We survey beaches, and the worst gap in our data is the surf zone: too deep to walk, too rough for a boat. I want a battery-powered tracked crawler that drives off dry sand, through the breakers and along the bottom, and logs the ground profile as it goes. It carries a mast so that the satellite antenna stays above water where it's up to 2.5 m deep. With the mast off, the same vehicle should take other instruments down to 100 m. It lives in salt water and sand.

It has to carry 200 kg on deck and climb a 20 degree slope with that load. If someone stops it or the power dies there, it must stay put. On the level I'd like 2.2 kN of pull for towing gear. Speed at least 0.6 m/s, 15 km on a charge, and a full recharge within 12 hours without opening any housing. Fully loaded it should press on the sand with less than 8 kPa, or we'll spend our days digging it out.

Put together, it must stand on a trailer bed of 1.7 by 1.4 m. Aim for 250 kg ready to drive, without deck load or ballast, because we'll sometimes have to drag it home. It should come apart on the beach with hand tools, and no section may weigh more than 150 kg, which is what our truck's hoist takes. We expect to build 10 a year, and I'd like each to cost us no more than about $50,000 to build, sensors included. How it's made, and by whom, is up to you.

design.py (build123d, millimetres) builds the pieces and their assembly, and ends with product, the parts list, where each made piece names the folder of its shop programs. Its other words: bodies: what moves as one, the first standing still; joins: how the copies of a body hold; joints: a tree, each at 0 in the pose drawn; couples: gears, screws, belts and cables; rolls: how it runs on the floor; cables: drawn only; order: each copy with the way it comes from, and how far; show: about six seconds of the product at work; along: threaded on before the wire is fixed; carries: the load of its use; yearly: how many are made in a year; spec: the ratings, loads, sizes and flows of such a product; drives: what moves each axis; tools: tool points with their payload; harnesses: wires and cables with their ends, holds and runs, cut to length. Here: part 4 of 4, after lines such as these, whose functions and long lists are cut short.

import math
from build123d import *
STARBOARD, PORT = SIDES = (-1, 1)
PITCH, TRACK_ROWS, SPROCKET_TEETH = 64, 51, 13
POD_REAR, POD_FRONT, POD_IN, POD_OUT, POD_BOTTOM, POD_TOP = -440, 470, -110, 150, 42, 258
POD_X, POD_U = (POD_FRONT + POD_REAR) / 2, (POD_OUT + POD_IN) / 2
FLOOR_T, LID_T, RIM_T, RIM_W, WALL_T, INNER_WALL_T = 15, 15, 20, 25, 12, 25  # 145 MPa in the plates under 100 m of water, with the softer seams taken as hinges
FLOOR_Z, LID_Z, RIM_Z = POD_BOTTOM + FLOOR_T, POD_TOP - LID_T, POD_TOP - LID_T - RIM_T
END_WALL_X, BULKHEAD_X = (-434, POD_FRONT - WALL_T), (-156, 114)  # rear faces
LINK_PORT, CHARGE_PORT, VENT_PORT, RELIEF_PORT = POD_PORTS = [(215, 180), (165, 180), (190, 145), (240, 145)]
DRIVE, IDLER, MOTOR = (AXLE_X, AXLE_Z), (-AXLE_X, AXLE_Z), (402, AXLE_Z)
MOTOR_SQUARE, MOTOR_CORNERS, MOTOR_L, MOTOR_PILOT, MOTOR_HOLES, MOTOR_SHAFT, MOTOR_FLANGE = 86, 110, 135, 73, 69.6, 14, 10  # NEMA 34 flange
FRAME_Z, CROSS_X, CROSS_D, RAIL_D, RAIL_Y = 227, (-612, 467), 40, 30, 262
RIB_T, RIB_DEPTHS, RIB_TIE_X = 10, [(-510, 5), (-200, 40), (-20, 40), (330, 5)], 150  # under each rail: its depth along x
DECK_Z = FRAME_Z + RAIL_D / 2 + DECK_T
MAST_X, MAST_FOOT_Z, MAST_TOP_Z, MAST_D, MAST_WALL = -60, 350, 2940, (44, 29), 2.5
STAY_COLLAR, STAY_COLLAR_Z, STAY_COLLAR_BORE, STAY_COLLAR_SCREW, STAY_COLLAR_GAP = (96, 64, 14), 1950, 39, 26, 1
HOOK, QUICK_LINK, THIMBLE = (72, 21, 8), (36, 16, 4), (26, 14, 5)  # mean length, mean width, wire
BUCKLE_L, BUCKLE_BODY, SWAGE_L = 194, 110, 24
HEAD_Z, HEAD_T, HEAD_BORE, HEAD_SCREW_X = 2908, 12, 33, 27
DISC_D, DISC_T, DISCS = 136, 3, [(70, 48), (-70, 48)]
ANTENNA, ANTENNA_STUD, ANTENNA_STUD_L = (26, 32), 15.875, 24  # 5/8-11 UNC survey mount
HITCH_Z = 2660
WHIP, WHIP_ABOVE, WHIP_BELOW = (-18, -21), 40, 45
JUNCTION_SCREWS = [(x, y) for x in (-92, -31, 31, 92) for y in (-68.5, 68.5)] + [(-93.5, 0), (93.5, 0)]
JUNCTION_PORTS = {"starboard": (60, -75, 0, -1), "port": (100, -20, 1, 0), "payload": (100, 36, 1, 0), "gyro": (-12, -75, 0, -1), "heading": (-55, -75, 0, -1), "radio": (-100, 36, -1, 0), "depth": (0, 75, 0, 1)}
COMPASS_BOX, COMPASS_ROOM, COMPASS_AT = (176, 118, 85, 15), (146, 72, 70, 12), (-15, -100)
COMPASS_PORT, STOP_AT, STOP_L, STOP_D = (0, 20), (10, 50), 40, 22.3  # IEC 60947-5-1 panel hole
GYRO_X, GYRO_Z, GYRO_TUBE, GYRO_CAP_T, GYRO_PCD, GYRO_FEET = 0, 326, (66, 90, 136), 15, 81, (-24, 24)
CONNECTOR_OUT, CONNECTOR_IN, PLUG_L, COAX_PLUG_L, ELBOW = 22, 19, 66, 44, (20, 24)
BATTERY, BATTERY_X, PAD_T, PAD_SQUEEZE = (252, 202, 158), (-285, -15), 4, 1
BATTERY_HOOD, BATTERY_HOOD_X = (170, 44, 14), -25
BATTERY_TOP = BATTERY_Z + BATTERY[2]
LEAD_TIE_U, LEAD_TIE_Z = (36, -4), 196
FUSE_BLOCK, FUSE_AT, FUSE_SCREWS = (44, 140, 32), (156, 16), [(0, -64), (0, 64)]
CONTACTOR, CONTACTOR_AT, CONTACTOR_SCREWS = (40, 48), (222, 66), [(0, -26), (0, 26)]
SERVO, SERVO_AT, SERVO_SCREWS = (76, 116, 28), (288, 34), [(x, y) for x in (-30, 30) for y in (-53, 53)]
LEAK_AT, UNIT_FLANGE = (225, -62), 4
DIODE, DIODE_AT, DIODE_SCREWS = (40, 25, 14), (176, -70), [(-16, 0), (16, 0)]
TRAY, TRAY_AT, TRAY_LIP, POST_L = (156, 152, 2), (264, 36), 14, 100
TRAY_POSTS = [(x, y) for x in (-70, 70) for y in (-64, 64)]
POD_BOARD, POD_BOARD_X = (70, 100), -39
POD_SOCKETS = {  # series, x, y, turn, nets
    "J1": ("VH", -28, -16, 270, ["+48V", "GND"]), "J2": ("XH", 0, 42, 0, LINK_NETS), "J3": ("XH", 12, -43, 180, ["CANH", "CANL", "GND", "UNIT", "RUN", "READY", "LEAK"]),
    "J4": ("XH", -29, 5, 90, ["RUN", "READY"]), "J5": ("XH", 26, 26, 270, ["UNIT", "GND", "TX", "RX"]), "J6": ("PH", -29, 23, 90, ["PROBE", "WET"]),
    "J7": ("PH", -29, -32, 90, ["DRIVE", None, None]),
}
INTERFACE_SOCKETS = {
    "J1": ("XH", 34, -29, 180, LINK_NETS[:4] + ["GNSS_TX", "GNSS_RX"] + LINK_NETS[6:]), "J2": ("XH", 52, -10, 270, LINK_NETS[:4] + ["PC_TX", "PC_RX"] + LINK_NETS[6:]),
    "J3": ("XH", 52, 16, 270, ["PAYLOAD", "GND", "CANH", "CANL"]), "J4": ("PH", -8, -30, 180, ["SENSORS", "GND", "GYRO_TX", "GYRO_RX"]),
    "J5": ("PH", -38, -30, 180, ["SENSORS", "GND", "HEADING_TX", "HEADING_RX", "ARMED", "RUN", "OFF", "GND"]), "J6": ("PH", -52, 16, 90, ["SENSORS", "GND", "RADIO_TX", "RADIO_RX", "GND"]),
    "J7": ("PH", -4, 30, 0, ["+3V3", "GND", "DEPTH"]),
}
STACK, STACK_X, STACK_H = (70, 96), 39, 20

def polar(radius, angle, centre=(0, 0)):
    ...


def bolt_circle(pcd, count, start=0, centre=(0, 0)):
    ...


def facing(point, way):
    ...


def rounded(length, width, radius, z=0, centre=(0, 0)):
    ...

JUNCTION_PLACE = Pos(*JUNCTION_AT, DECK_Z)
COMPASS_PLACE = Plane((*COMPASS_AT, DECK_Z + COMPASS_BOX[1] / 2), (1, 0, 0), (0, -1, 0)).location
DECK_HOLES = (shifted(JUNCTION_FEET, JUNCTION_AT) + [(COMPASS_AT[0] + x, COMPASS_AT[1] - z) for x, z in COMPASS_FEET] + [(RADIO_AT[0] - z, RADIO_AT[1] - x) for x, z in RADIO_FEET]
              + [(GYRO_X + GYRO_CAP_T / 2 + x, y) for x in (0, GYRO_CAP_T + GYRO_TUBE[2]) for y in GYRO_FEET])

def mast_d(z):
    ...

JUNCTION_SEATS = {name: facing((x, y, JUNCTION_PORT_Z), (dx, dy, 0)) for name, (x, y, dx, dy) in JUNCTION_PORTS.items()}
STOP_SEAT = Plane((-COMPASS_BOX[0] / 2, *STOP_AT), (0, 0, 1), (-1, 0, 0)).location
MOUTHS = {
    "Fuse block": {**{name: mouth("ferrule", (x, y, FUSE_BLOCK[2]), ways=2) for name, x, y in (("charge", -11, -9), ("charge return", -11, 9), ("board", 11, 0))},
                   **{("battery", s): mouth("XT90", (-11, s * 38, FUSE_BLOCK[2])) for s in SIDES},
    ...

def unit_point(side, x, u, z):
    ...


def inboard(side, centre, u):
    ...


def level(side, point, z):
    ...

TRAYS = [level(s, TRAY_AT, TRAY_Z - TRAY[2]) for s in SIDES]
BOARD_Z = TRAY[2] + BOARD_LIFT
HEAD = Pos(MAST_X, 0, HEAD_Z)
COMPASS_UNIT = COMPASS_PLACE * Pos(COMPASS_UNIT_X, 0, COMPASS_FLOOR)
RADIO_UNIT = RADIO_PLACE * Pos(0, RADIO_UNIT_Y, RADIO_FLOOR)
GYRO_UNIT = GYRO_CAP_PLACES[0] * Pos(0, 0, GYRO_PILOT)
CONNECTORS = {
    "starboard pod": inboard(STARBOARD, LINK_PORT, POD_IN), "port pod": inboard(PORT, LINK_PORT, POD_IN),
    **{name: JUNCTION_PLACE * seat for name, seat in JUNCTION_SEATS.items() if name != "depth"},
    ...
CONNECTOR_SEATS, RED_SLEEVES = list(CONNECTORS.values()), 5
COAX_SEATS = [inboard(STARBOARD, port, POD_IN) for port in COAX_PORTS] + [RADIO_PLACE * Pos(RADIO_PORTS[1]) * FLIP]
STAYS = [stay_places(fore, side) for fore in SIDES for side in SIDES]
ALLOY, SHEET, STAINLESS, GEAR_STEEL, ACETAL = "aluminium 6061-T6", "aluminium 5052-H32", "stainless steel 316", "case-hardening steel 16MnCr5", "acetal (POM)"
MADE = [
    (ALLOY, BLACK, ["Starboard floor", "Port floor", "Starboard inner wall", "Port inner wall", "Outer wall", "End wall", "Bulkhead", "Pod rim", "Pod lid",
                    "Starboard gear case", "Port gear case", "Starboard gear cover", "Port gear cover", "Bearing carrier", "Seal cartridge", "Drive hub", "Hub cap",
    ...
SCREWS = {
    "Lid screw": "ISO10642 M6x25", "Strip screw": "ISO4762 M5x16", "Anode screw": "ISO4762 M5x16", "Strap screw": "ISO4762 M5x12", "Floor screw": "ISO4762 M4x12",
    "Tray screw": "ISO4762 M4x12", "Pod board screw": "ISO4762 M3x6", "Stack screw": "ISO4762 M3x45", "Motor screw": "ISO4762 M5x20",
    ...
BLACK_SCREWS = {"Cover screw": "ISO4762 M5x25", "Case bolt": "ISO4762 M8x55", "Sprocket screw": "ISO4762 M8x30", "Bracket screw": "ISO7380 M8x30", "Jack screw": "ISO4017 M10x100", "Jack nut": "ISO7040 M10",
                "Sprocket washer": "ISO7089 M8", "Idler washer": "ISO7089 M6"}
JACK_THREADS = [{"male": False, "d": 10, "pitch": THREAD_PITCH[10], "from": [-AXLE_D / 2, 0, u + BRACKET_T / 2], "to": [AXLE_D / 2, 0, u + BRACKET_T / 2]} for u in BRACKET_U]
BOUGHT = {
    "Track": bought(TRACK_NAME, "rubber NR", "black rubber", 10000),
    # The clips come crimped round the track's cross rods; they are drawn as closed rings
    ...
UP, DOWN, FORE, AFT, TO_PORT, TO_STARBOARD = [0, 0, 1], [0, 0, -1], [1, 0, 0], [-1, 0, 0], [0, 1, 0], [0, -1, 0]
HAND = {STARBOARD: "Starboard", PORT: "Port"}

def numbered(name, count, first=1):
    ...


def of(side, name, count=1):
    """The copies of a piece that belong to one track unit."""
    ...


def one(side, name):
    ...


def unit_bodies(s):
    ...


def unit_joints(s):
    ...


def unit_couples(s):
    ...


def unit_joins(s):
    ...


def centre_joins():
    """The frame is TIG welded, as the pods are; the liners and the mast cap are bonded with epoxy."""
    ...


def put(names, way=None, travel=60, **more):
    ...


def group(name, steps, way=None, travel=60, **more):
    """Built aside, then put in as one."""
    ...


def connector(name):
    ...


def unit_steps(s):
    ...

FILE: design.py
def frame_steps():
    junction = [put("Junction box-1"), *[put(connector(name) if name != "depth" else "Pressure sensor-1", [dx, dy, 0]) for name, (_, _, dx, dy) in JUNCTION_PORTS.items()],
                put("Interface board-1", UP), put(numbered("Interface screw", 4), UP), put("Junction O-ring-1", UP), put("Junction lid-1", UP), put(numbered("Junction screw", len(JUNCTION_SCREWS)), UP)]
    compass = [put("Compass box-1"), put("Stop switch-1", AFT), put("Stop switch nut-1", path=[[30, 0, 0], [0, -70, 0]]), put("Heading unit-1", TO_STARBOARD, 90), put(numbered("Unit screw", 2), TO_STARBOARD, 90),
               put("Compass O-ring-1", TO_STARBOARD), *group("compass lid", [put("Compass lid-1"), put(connector("compass box"), TO_STARBOARD), put("Connector nut-1", TO_PORT)], TO_STARBOARD), put(numbered("Compass screw", 4), TO_STARBOARD)]
    radio = [put("Radio box-1"), put([connector("radio box"), "Coax connector-3"], FORE), put(numbered("Connector nut", 2, 2), AFT, 80), put("Shore radio-1", AFT, 80), put(numbered("Unit screw", 2, 3), AFT, 80),
             put("Radio O-ring-1", AFT), put("Radio lid-1", AFT), put(numbered("Radio screw", 4) + numbered("Radio edge screw", 2), AFT)]
    front_cap = [put("Gyro front cap-1"), put(connector("gyro housing"), FORE), put("Gyro O-ring-2", AFT)]
    gyro = [put("Gyro rear cap-1"), put("Gyro-1", FORE), put(numbered("Gyro screw", 3), FORE, 90), put("Gyro O-ring-1", FORE, 90), put("Gyro tube-1", FORE, 90), put(numbered("Gyro cap screw", 4), AFT),
            *group("gyro front cap", front_cap, FORE), put(numbered("Gyro cap screw", 4, 5), FORE)]
    return [
        put("Cross tube-1"), put(["Side tube-1", "Side tube-2", "Spine tube-1"], FORE), put("Cross tube-2", FORE), put(numbered("Frame brace", 4), UP), put(numbered("Rail rib", 3), DOWN),
        *[put(of(s, "Frame spigot", 2), [0, s, 0]) for s in SIDES], put(numbered("Eye boss", 4), UP), put("Deck plate-1", UP),
        put(numbered("Deck eye bolt", 4), UP), *group("mast foot", [put("Mast foot-1"), put("Foot pin-1", AFT)], UP), put(numbered("Foot screw", 4), DOWN),
        put("Anode-5", DOWN), put(numbered("Anode screw", 2, 9), DOWN),
        *group("junction box", junction, UP, 260), *group("compass box", compass, UP, 260), *group("radio box", radio, UP, 260), *group("gyro housing", gyro, UP, 260),
        put(numbered("Deck screw", len(DECK_HOLES)), DOWN),
    ]


def hooked(name, fitting_at, *moves):
    """One fitting of each stay, brought in through a gate."""
    return [put(f"{name}-{k + 1}", path=[list((stay[fitting_at] * Pos(move)).position - stay[fitting_at].position) for move in moves]) for k, stay in enumerate(STAYS)]


def mast_steps():
    head = [put("Masthead bracket-1"), put(["Satellite antenna-1", "Shore antenna-1", "Correction antenna-1"], UP), put(numbered("Ground plane", 2), DOWN), put(numbered("Antenna nut", 2), DOWN)]
    return [
        put("Spar-1"), put("Heel liner-1", DOWN, 160), put("Collar liner-1", UP, 1020), put("Stay collar-1", TO_PORT), put("Stay collar-2", TO_STARBOARD), put("Collar screw-1", TO_PORT), put("Collar screw-2", TO_STARBOARD),
        put(numbered("Collar eye bolt", 4), DOWN), put(numbered("Eye nut", 4), UP), put("Head liner-1", UP), *group("masthead", head, UP, 90), put("Masthead screw-1", TO_STARBOARD), put("Mast cap-1", UP),
        # Each stay comes with both eyes swaged on; the upper eye goes in through the open quick link
        *hooked("Quick link", "link", (0, 0, -8), (0, -20, 0)), put(numbered("Stay eye", 4), in_place="threaded"), *hooked("Quick link nut", "link", (0, 15, 0)),
    ]


def plug_steps():
    def out(seat):
        return list(Plane(seat).z_dir)

    sleeves = numbered("Red sleeve", RED_SLEEVES) + numbered("Black sleeve", len(CONNECTORS) - RED_SLEEVES - 1)
    return ([put([f"Cable plug-{k + 1}", sleeve], out(CONNECTOR_SEATS[k]), 20) for k, sleeve in enumerate(sleeves)] + [put("Elbow plug-1", TO_STARBOARD, 20)]
            + [put(f"Coax plug-{k + 1}", out(seat), 20) for k, seat in enumerate(COAX_SEATS)])


def rope(d, finish, points):
    return {"d": d, "finish": finish, "through": [["chassis", list(p)] for p in points]}


def on_spar(z, angle, off):
    return [*polar(mast_d(z) / 2 + off, angle, (MAST_X, 0)), z]


def coil(place, length, width, turns, pitch):
    """Turns of rope, wound along the place's z."""
    return [(place * Pos(length / 2 * math.cos(k * math.pi / 4), width / 2 * math.sin(k * math.pi / 4), pitch * k / 8)).position for k in range(round(8 * turns) + 1)]


def ropes():
    """Four wire stays; the red recovery line, hitched to the masthead and the rear cross tube; spare line in hanks; the compass box's lashings."""
    stays = [rope(3, "stainless steel", [(stay[end] * Pos(0, 0, THIMBLE[0] + SWAGE_L)).position for end in ("lower eye", "upper eye")]) for stay in STAYS]
    red, yellow, black, d = "#d0301c plastic", "#e6c619 plastic", "black rubber", 7
    foot, hitch = Vector(CROSS_X[0], 0, FRAME_Z + CROSS_D / 2 + d), Vector(on_spar(HITCH_Z, 180, d))
    line = Plane(foot, TO_PORT, hitch - foot).location
    knot, block = ((line * Pos(0, 0, along)).position for along in (710, 915))
    red_ropes = [
        [foot, block], *[[block + (0, s * d / 2, 0), hitch + (-s * 3, s * 12, 0)] for s in SIDES],
        *[coil(facing((CROSS_X[0], s * (RAIL_D + d) / 2, FRAME_Z), (0, s, 0)), CROSS_D + d, CROSS_D + d, 1.5, d) for s in SIDES],
        coil(Pos(MAST_X, 0, HITCH_Z - 10), mast_d(HITCH_Z) + d, mast_d(HITCH_Z) + d, 4.5, d), *[coil(line * Pos(0, 0, along), size, size, 3, d) for along, size in ((3, 2.6 * d), (700, 2 * d))],
        [knot + p for p in ((8, 0, 0), (6, 18, -60), (-4, 22, -125), (-12, 4, -152), (-16, -14, -125), (-8, -10, -60), (2, 0, 0))],
        [on_spar(HITCH_Z + z, angle, off) for z, angle, off in ((25, 300, 5), (70, 240, 5), (130, 235, 5), (185, 290, 5), (195, 350, 5), (150, 410, 5), (25, 440, 5))],
        [on_spar(HITCH_Z + z, 10, off) for z, off in ((120, 4), (75, 20), (35, 30), (22, 18), (45, 8), (110, 4))],
    ]
    hanks = [(yellow, coil(Pos(95, -76, DECK_Z + d) * Rot(0, -8, 0), 70, 36, 5, 9)), (yellow, coil(Pos(75, -78, DECK_Z + 58) * Rot(0, -20, 0), 60, 30, 3, 9)),
             (yellow, coil(Pos(-134, 5, DECK_Z + d / 2), 36, 130, 5, 8)), (red, coil(Pos(-75, -68, DECK_Z + d / 2), 60, 30, 6, 8))]
    length, height, depth = COMPASS_BOX[0] + 6, COMPASS_BOX[1] + 4, sum(COMPASS_BOX[2:]) + 6
    girth, over = ((COMPASS_PLACE * shape).wire() for shape in (Pos(0, -20, depth / 2 - 3) * Rot(90, 0, 0) * rounded(length, depth, 3), rounded(length, height, 16, COMPASS_BOX[2] - 8)))
    lashings = [[girth @ (k / 48) for k in range(49)], sorted((p for k in range(48) if (p := over @ (k / 48)).Z > DECK_Z + 2), key=lambda p: math.atan2(p.Z - DECK_Z, p.X - COMPASS_AT[0]))]
    return (stays + [rope(d, red, points) for points in red_ropes] + [rope(d, *hank) for hank in hanks]
            + [rope(11, black, [foot, (line * Pos(0, 0, 85)).position]), rope(d, black, coil(line * Pos(0, 0, 905), 2.4 * d, 2.4 * d, 3, d))]
            + [rope(3, black, points) for points in lashings])


#
# Rails   51.2 V in each pod: two batteries, each with a 25 A fuse at its terminal and a keyed plug (AWG10) > 30 A slow fuse > contactor > servo drive (10 mm2).
#         12 V, 3.3 A from each pod board: the pod's computer or receiver and the drive's logic (0.9 A), and through a diode the bus in the link cables.
#         The bus feeds the deck sensors, the shore radio and the coils (1.3 A), and the payload port (1 A). All 12 V fuses reset themselves.
#         3.3 V, 0.5 A on the interface board: controller and pressure sensor.
# Charge  4-contact port > blocking diode > 10 A fuse > batteries, at 8 A. The port is dead from outside, and carries a blank at sea.
# On/off  The deck switch has three places. At stop and run it grounds OFF (heading and link cables), which starts both converters; a pod that is unplugged is off.
# Motors  25 A, 50 A peak, each on its pod's servo drive (phase leads, encoder cable, brake leads); commands come over CAN.
# Stop    ARMED (interface board) > deck switch (heading cable) > RUN (link cables) > each pod's precharge relay, contactor coil and torque-off input.
#         The relay charges the drive through 100 ohm; the drive then sinks READY, which closes the contactor. Without RUN the relay bleeds the drive,
#         and a drive that still reports its voltage has a welded contactor: the controller does not arm again.
# Brakes  Each drive frees its motor's brake from the switched 51.2 V, and only while it holds the torque; springs apply it at a stop and when switched off.
# Leaks   Probe > pod board > the drive's input > CAN. The computer warns the operator and turns for shore; a leak cuts no drive.
# Data    RS-232 to the interface board: gyro, heading unit and shore radio in their deck cables, receiver and computer in the link cables.

COLOURS = ["red", "black", "yellow", "green", "white", "blue", "orange", "brown"]
AMPS = {"+48V": 0.8, "DRIVE": 0.6, "+12V": 2.3, "UNIT": 0.7, "SENSORS": 0.5, "PAYLOAD": 1, "GND": 1.5, "ARMED": 0.6, "RUN": 0.6, "READY": 0.25, "BRAKE+": 0.2, "BRAKE-": 0.2}
THREADED = {"fitted_in_place": True}  # the leads of a bulkhead connector pass its port before their plug is put on
DECK_CABLE, COAX_D, PIGTAIL_D = 7.6, 4, 2.5


def end(on, by, at, out, row=TO_PORT, **more):
    return {"on": on, "by": by, "at": list(at), "out": list(out), "row": row, **more}


def tail(on, seat, count=8):
    """The leads behind a bulkhead connector."""
    back = Plane(seat * Pos(0, 0, -CONNECTOR_IN))
    pins = {str(k): list(back.from_local_coords(p)) for k, p in enumerate(bolt_circle(6 * (count > 1), count), 1)}
    return end(on, "lead", back.origin, -back.z_dir, list(back.x_dir), pins=pins)


def port_tail(name):
    return tail(connector(name), CONNECTORS[name])


def plug(name):
    k, seat = list(CONNECTORS).index(name) + 1, Plane(CONNECTORS[name])
    if name == "compass box":
        return end(connector(name), "mould", seat.from_local_coords((0, ELBOW[1], ELBOW[0])), seat.y_dir, FORE, drawn="Elbow plug-1")
    return end(connector(name), "mould", seat.offset(PLUG_L).origin, seat.z_dir, UP, drawn=f"Cable plug-{k}")


def coax_plug(k):
    seat = Plane(COAX_SEATS[k - 1])
    return end(f"Coax connector-{k}", "mould", seat.offset(COAX_PLUG_L).origin, seat.z_dir, UP, drawn=f"Coax plug-{k}")


def leads(nets, size, a="a", b="b", first=1):
    return [[net, f"{a}.{first + k}", f"{b}.{1 + k}", f"{size} {COLOURS[first + k - 1]}", AMPS.get(net, 0.05)] for k, net in enumerate(nets)]


def cable(kind, d, nets=(), a="a", b="b"):
    cores = [[net, str(k), str(k), COLOURS[k - 1], AMPS.get(net, 0.05)] for k, net in enumerate(nets, 1)]
    return {"kind": kind, "d": d, "from": a, "to": b, **({"cores": cores} if cores else {})}


def harness(name, after, a, b, *way, cover=None, **more):
    """From one end to another: way is the free length and the points or holds between them."""
    via = ["a", *way, "b"]
    return {"name": name, **({"after": after} if after else {}), "ends": {"a": a, "b": b}, "runs": [{"via": via, "cover": cover} if cover else via], **more}


def unit_end(copy, place, key):
    by, seat, ways, pitch = MOUTHS[copy.rsplit("-", 1)[0]][key]
    seat = Plane(place * seat)
    return end(copy, by, seat.origin, seat.z_dir, list(seat.x_dir), **({"pitch": pitch} if ways > 1 else {}))


def pod_harnesses(s):
    hand, tray = HAND[s], TRAYS[SIDES.index(s)]
    floor_done, batteries_done, tray_done = (of(s, name, 4)[0] for name in ("Tray post", "Strap screw", "Tray screw"))
    unit = "Satellite receiver-1" if s == STARBOARD else "Computer-1"

    def at(x, u, z):
        return list(unit_point(s, x, u, z))

    def on_floor(name, centre):
        return lambda key: unit_end(one(s, name), level(s, centre, FLOOR_Z), key)

    def stack(copy, key, tier=0):
        return unit_end(copy, tray * Pos(STACK_X, 0, BOARD_Z + tier * STACK_H), key)

    def socket(ref):
        return {"board": one(s, "Pod board"), "ref": ref}

    def over(ref, dx=0, dy=0, height=30):
        return list((tray * Pos(POD_BOARD_X + POD_SOCKETS[ref][1] + dx, POD_SOCKETS[ref][2] + dy, BOARD_Z + height)).position)

    def from_board(ref, size):
        return leads(POD_SOCKETS[ref][4], size)

    def motor(u):
        return end(one(s, "Motor case"), "lead", at(MOTOR[0] - MOTOR_SQUARE / 2, u, 132), AFT)

    def charge(net, colour, to, first=1):
        return [[net, f"a.{first + k}", f"{to}.{1 + k}", f"AWG18 {colour}", 4] for k in range(2)]

    def heavy(*nets, size="AWG10"):
        return [[net, f"a.{k}", f"b.{k}", f"{size} silicone {colour}", 25] for k, (net, colour) in enumerate(nets, 1)]

    fuses, contactor, servo, diode = on_floor("Fuse block", FUSE_AT), on_floor("Contactor", CONTACTOR_AT), on_floor("Servo drive", SERVO_AT), on_floor("Charge diode", DIODE_AT)
    batteries = [end(name, "lead", at(x + BATTERY_HOOD_X + BATTERY_HOOD[0] / 2, POD_U, BATTERY_TOP + BATTERY_HOOD[2] / 2), FORE, pitch=7) for name, x in zip(of(s, "Battery", 2), BATTERY_X)]
    probe = end(one(s, "Leak probe"), "lead", at(LEAK_AT[0] - 13, LEAK_AT[1], FLOOR_Z + UNIT_FLANGE), UP)
    plus, minus, lid_gap = ("+48V", "red"), ("GND", "black"), BATTERY_TOP + 9
    plugged_last = {"after": tray_done}
    encoder = cable("8x0.14 screened cable", 4.5, ["+5V", "GND", "A+", "A-", "B+", "B-", "Z+", "Z-"])
    post = {"tie": of(s, "Tray post", 4)[s == STARBOARD], "at": at(TRAY_AT[0] + TRAY_POSTS[0][0] - 5.5, TRAY_AT[1] + TRAY_POSTS[0][1], 115), "along": DOWN}
    lip = {"by": "tape", "on": one(s, "Tray"), "at": list((tray * Pos(-10, -TRAY[1] / 2 - 1.6, TRAY[2] - TRAY_LIP / 2)).position), "along": DOWN}
    bulkhead = of(s, "Bulkhead", 2)[1]
    bar = {"by": "tape", "on": bulkhead, "at": at(BULKHEAD_X[1] + WALL_T + 3.5, -55, 160), "along": DOWN}
    rear_tie, front_tie = ({"bar": {"tie": bulkhead, "at": at(BULKHEAD_X[1] + WALL_T + 6, u, LEAD_TIE_Z), "along": DOWN}} for u in LEAD_TIE_U)
    lane = POD_U + BATTERY_HOOD[1] / 2 + 9
    pack = {f"pack {k}": {"by": "tape", "on": of(s, "Battery", 2)[1], "at": at(BATTERY_X[1] + x, lane, BATTERY_TOP + 6), "along": FORE} for k, x in enumerate((-85, 60), 1)}
    found = [
        harness(f"{hand} feed", floor_done, fuses(("plus", s)), contactor("in"), 85, at(188, 66, 132), wires=heavy(plus, size="10 mm2")),
        harness(f"{hand} switched feed", floor_done, contactor("out"), servo("plus"), 92, at(250, 50, 132), wires=heavy(("DRIVE", "red"), size="10 mm2")),
        harness(f"{hand} return", floor_done, fuses(("minus", -s)), servo("minus"), 142, at(212, 12, 125), wires=heavy(minus, size="10 mm2")),
        harness(f"{hand} phases", floor_done, motor(SERVO_AT[1]), servo("phases"), 72, wires=heavy(("U", "brown"), ("V", "black"), ("W", "grey"))),
        harness(f"{hand} encoder", floor_done, motor(115), servo("encoder"), 145, at(315, 110, 132), cables=[encoder]),
        harness(f"{hand} brake", floor_done, motor(95), servo("brake"), 110 - 25 * s, cover="twisted", wires=leads(["BRAKE+", "BRAKE-"], "AWG22")),
        harness(f"{hand} rear battery", batteries_done, batteries[0], fuses(("battery", s)) | plugged_last, 135, at(-140, lane, lid_gap), "pack 1", 145, "pack 2", 121, at(100, 46, lid_gap), at(122, 41, lid_gap + 2), "bar", 95,
                holds=rear_tie | pack, cover="braid", wires=heavy(plus, minus)),
        harness(f"{hand} front battery", batteries_done, batteries[1], fuses(("battery", -s)) | plugged_last, 120, at(120, 7, lid_gap), "bar", 95, holds=front_tie, cover="braid", wires=heavy(plus, minus)),
        {"name": f"{hand} charge leads", "after": floor_done, "ends": {"a": tail(one(s, "Charge connector"), inboard(s, CHARGE_PORT, POD_IN), 4), "b": fuses("charge return"), "diode": diode("anode")},
         "holds": {"bar": bar}, "runs": [["a", 85, "bar", 115 + 10 * s, at(152, -20, 125), "b"], ["bar", 105, "diode"]], "wires": charge("CHARGE", "orange", "diode") + charge(*minus, "b", 3)},
        harness(f"{hand} charge feed", floor_done, diode("cathode"), fuses("charge"), 150, at(165, -30, 125), wires=charge(*plus, "b")),
        harness(f"{hand} precharge", tray_done, socket("J7"), servo("precharge"), 158, over("J7", -8, 0, 22), over("J7", -16, 0, -10), over("J7", 25, 0, -32), wires=leads(["DRIVE"], "AWG24")),
        harness(f"{hand} board supply", tray_done, socket("J1"), fuses("board"), 150, over("J1", -14, 0, 38), wires=from_board("J1", "AWG20")),
        harness(f"{hand} link tail", tray_done, socket("J2") | THREADED, port_tail(f"{hand.lower()} pod"), 160 + 40 * s, over("J2", 0, -s * 20, 42), wires=from_board("J2", "AWG22")),
        harness(f"{hand} drive bus", tray_done, socket("J3"), servo("bus"), 80, over("J3", 8, -20), "lip", 120, holds={"lip": lip}, cover="twisted", wires=from_board("J3", "AWG24")),
        harness(f"{hand} coil", tray_done, socket("J4"), end(one(s, "Contactor"), "lead", at(*CONTACTOR_AT, FLOOR_Z + CONTACTOR[1]), UP),
                140, over("J4", -8, 0, 24), over("J4", -16, 0, -10), at(205, 48, 138), wires=from_board("J4", "AWG22")),
        harness(f"{hand} leak probe", tray_done, socket("J6"), probe, 145 + 25 * s, over("J6", -8, 0, 22), over("J6", -16, 0, -10), "post", 75, holds={"post": post}, wires=from_board("J6", "AWG24")),
        harness(f"{hand} unit lead", tray_done, socket("J5"), stack(unit, "data"), 145 + 25 * s, over("J5", 4, -s * 15, 36), at(268, -42, 190), wires=from_board("J5", "AWG22")),
    ]
    if s == STARBOARD:
        found += [harness(f"{name} pigtail", tray_done, tail(f"Coax connector-{k + 1}", COAX_SEATS[k], 1), stack(f"{name}-1", "antenna", k), 80, cables=[cable("coax", PIGTAIL_D)])
                  for k, name in enumerate(("Satellite receiver", "Correction radio"))]
        found += [harness("Correction jumper", tray_done, stack(unit, "jumper"), stack("Correction radio-1", "jumper", 1), 45, wires=from_board("J5", "AWG24"))]
    return found

def housing_harnesses():
    sockets = dict(zip(JUNCTION_PORTS, INTERFACE_SOCKETS))
    nets = {name: INTERFACE_SOCKETS[ref][4] for name, ref in sockets.items()}
    tails = [harness(f"Junction {name} tail", "Interface screw-1", {"board": "Interface board-1", "ref": ref} | THREADED,
                     port_tail(name) if name in CONNECTORS else tail("Pressure sensor-1", JUNCTION_PLACE * JUNCTION_SEATS[name], 3), 50,
                     wires=leads(nets[name], "AWG22" if INTERFACE_SOCKETS[ref][0] == "XH" else "AWG24")) for name, ref in sockets.items()]
    switch = end("Stop switch-1", "ferrule", (COMPASS_PLACE * STOP_SEAT * Pos(0, 0, -STOP_L)).position, FORE, UP, pitch=5)
    inside = [
        {"name": "Compass tail", "after": "Compass O-ring-1", "ends": {"a": port_tail("compass box"), "b": unit_end("Heading unit-1", COMPASS_UNIT, "data"), "stop": switch},
         "runs": [["a", 105, [15, -165, 335], "b"], ["a", 95, [-30, -140, 300], "stop"]], "wires": leads(nets["heading"][:4], "AWG24") + leads(nets["heading"][4:], "AWG24", b="stop", first=5)},
        harness("Gyro tail", "Gyro cap screw-1", port_tail("gyro housing"), unit_end("Gyro-1", GYRO_UNIT, "data"), 105, [130, 18, GYRO_Z], [118, 0, GYRO_Z - 20], [106, -18, GYRO_Z], wires=leads(nets["gyro"], "AWG24")),
        harness("Radio tail", "Unit screw-3", port_tail("radio box"), unit_end("Shore radio-1", RADIO_UNIT, "data"), 70, wires=leads(nets["radio"], "AWG24")),
        harness("Radio pigtail", "Unit screw-3", tail("Coax connector-3", COAX_SEATS[2], 1), unit_end("Shore radio-1", RADIO_UNIT, "antenna"), 85, cables=[cable("coax", PIGTAIL_D)]),
    ]

    def deck_cable(name, to, *way, **more):
        return harness(f"{name.capitalize()} cable", None, plug(name), plug(to), *way, cables=[cable("8x0.5 neoprene cable, cores twisted in pairs", DECK_CABLE, nets[name])], **more)

    ties = {f"tie {k}": {"tie": "Cross tube-2", "at": [CROSS_X[1], y, FRAME_Z + (CROSS_D + DECK_CABLE) / 2], "along": TO_PORT} for k, y in enumerate((125, 175), 1)}
    box_top = {"by": "tape", "on": "Compass box-1", "at": [COMPASS_AT[0], -120, DECK_Z + COMPASS_BOX[1] + DECK_CABLE / 2], "along": TO_STARBOARD}
    return tails + inside + [
        deck_cable("starboard", "starboard pod", 305, [345, -160, 262], [300, -190, 215], [240, -195, 185]),
        deck_cable("port", "port pod", 145, [495, 55, 268], "tie 1", 50, "tie 2", 370, [430, 225, 243], [330, 200, 200], [245, 200, 180], holds=ties),
        deck_cable("gyro", "gyro housing", 305, [285, -155, 298], [305, -115, 340], [295, -25, 332]),
        deck_cable("heading", "compass box", 405, [195, -150, 280], [140, -95, 310], [70, -62, 372], [5, -62, 380], "tape", 125, [COMPASS_AT[0], -190, 388], holds={"tape": box_top}),
        deck_cable("radio", "radio box", 145),
    ]


def mast_harness():
    """Three coaxial cables: their spare length hangs in coils at the masthead, and they wind down the spar, taped at each half turn."""
    tapes, off = [2740, 2450, 2250, 2080, 1800, 1330, 920, 650], 1.1 * COAX_D
    angles = [205 - 180 * k for k in range(len(tapes))]
    holds = {f"tape {k}": {"by": "tape", "on": "Spar-1", "at": on_spar(z, angle, off), "along": DOWN} for k, (z, angle) in enumerate(zip(tapes + [430], angles + angles[-1:]))}
    holds["deck"] = {"tie": "Side tube-1", "at": [RIB_TIE_X, -RAIL_Y + RAIL_D / 2 + COAX_D, FRAME_Z], "along": FORE}
    holds |= {f"{name} coil": {"by": "tape", "on": "Spar-1", "at": on_spar(z, angle, COAX_D / 2), "along": way}
              for name, z, angle, way in (("satellite", 2850, 320, UP), ("shore", 2865, 292, UP), ("correction", 2838, 266, DOWN))}

    def bight(z, d, angle):
        return [on_spar(z + rise, angle, out + COAX_D) for out, rise in (polar(d / 2, turn, (d / 2, 0)) for turn in (230, 290, 0, 70, 130))]

    down = ["tape 0"]
    for k, (top, bottom, angle, length) in enumerate(zip(tapes, tapes[1:], angles, (300, 214, 186, 305, 479, 420, 284)), 1):
        clear = off + 14 * (top > STAY_COLLAR_Z > bottom)
        down += [length, *[on_spar(top + (bottom - top) * share, angle - turn, clear) for share, turn in ((0.25, 55), (0.47, 115), (0.75, 150))], f"tape {k}"]
    antennas = {name: end(f"{name.capitalize()} antenna-1", "SMA", (HEAD * Pos(*at, HEAD_T - length)).position, DOWN)
                for name, at, length in (("satellite", DISCS[0], ANTENNA_STUD_L), ("shore", DISCS[1], ANTENNA_STUD_L), ("correction", WHIP, WHIP_BELOW))}
    plugs = {"satellite plug": coax_plug(1), "correction plug": coax_plug(2), "shore plug": coax_plug(3)}
    foot = f"tape {len(tapes)}"
    return {"name": "Mast", "ends": antennas | plugs, "holds": holds, "cables": [cable("coax", COAX_D, a=name, b=f"{name} plug") for name in antennas], "runs": [
        ["satellite", 175, [-5, 15, 2812], "satellite coil", 370, *bight(2850, 115, 295)[::-1], "tape 0"],
        ["shore", 165, [-108, 15, 2820], "shore coil", 440, *bight(2870, 150, 285)[::-1], "tape 0"],
        ["correction", 440, *bight(2835, 130, 285), "correction coil", 100, "tape 0"],
        down + [222, foot],
        [foot, 300, [-25, 55, 385], [20, 115, 355], [35, 160, 305], "shore plug"],
        [foot, 470, [-28, -30, 375], [-10, -70, 300], [70, -75, 262], [100, -170, 240], "deck"],
        ["deck", 195, [235, -225, 205], "satellite plug"], ["deck", 235, [260, -215, 205], "correction plug"],
    ]}


product = {
    "name": "Amphibious tracked survey crawler",
    "yearly": 10,
    "pieces": {
        **{name: {"folder": name.lower().replace(" ", "_"), "material": material, "finish": finish} for material, finish, names in MADE for name in names},
        **{name: {"bought": size, "material": STAINLESS, "finish": "stainless steel"} for name, size in SCREWS.items()},
        **{name: {"bought": size, "material": STAINLESS, "finish": "blackened steel"} for name, size in BLACK_SCREWS.items()},
        "Idler axle": {"folder": "idler_axle", "material": STAINLESS, "finish": "stainless steel", "threads": JACK_THREADS},
        **BOUGHT,
    },
    "bodies": {"chassis": ["Deck plate-1"], **unit_bodies(STARBOARD), **unit_bodies(PORT)},
    "joins": unit_joins(STARBOARD) + unit_joins(PORT) + centre_joins(),
    "joints": unit_joints(STARBOARD) + unit_joints(PORT),
    "couples": unit_couples(STARBOARD) + unit_couples(PORT),
    # 3.2 N m x 62.5 x 0.88 at 25 A, twice that at the servo drive's peak; the two tracks pull 2.6 kN, and 3400 rpm gives 0.75 m/s
    # Each brake holds 250 N m at its sprocket; the laden crawler asks 110 on a slope of 20 degrees
    "drives": [{"joint": f"{HAND[s].lower()} drive", "by": [one(s, "Motor case"), one(s, "Motor rotor")], "rated": 175, "peak": 350, "speed": 326, "brake": True} for s in SIDES],
    "rolls": {"along": FORE, "wheels": []},  # it runs on its two tracks and steers by their speeds; no wheel touches the ground
    "tools": [{"on": "Deck plate-1", "at": [MAST_X, 0, DECK_Z], "payload_kg": 200}],
    "carries": [{"on": ["Side tube-1", "Side tube-2", "Cross tube-1", "Cross tube-2", "Deck plate-1"], "newtons": 2000}],
    "cables": ropes(),
    "harnesses": pod_harnesses(STARBOARD) + pod_harnesses(PORT) + housing_harnesses() + [mast_harness()],
    "order": [
        *frame_steps(), *[step for s in SIDES for step in group(f"{HAND[s].lower()} track unit", unit_steps(s), [0, s, 0], 120)],
        put(numbered("Frame bolt", 2), FORE, 90), put(numbered("Frame bolt", 2, 3), AFT, 70), *group("mast", mast_steps(), UP, 200),
        *hooked("Snap hook", "hook", (0, 0, -9), (0, -22, 0)), *hooked("Turnbuckle", "hook", (0, 0, -7.5), (0, 22, 0)), *hooked("Snap hook gate", "hook", (0, 15, 0)),
        put(numbered("Stay eye", 4, 5), in_place="threaded"),  # the rigger has swaged each lower eye round its turnbuckle beforehand
        *plug_steps(),
    ],
    "show": [{"move": {"starboard drive": 360 * turns, "port drive": 360 * turns, "roll": turns * SPROCKET_TEETH * PITCH}, "seconds": 3} for turns in (2, 0)],
    "spec": {"size": [1500, 1220, None], "grams": 250000, "volts": 51.2},
}
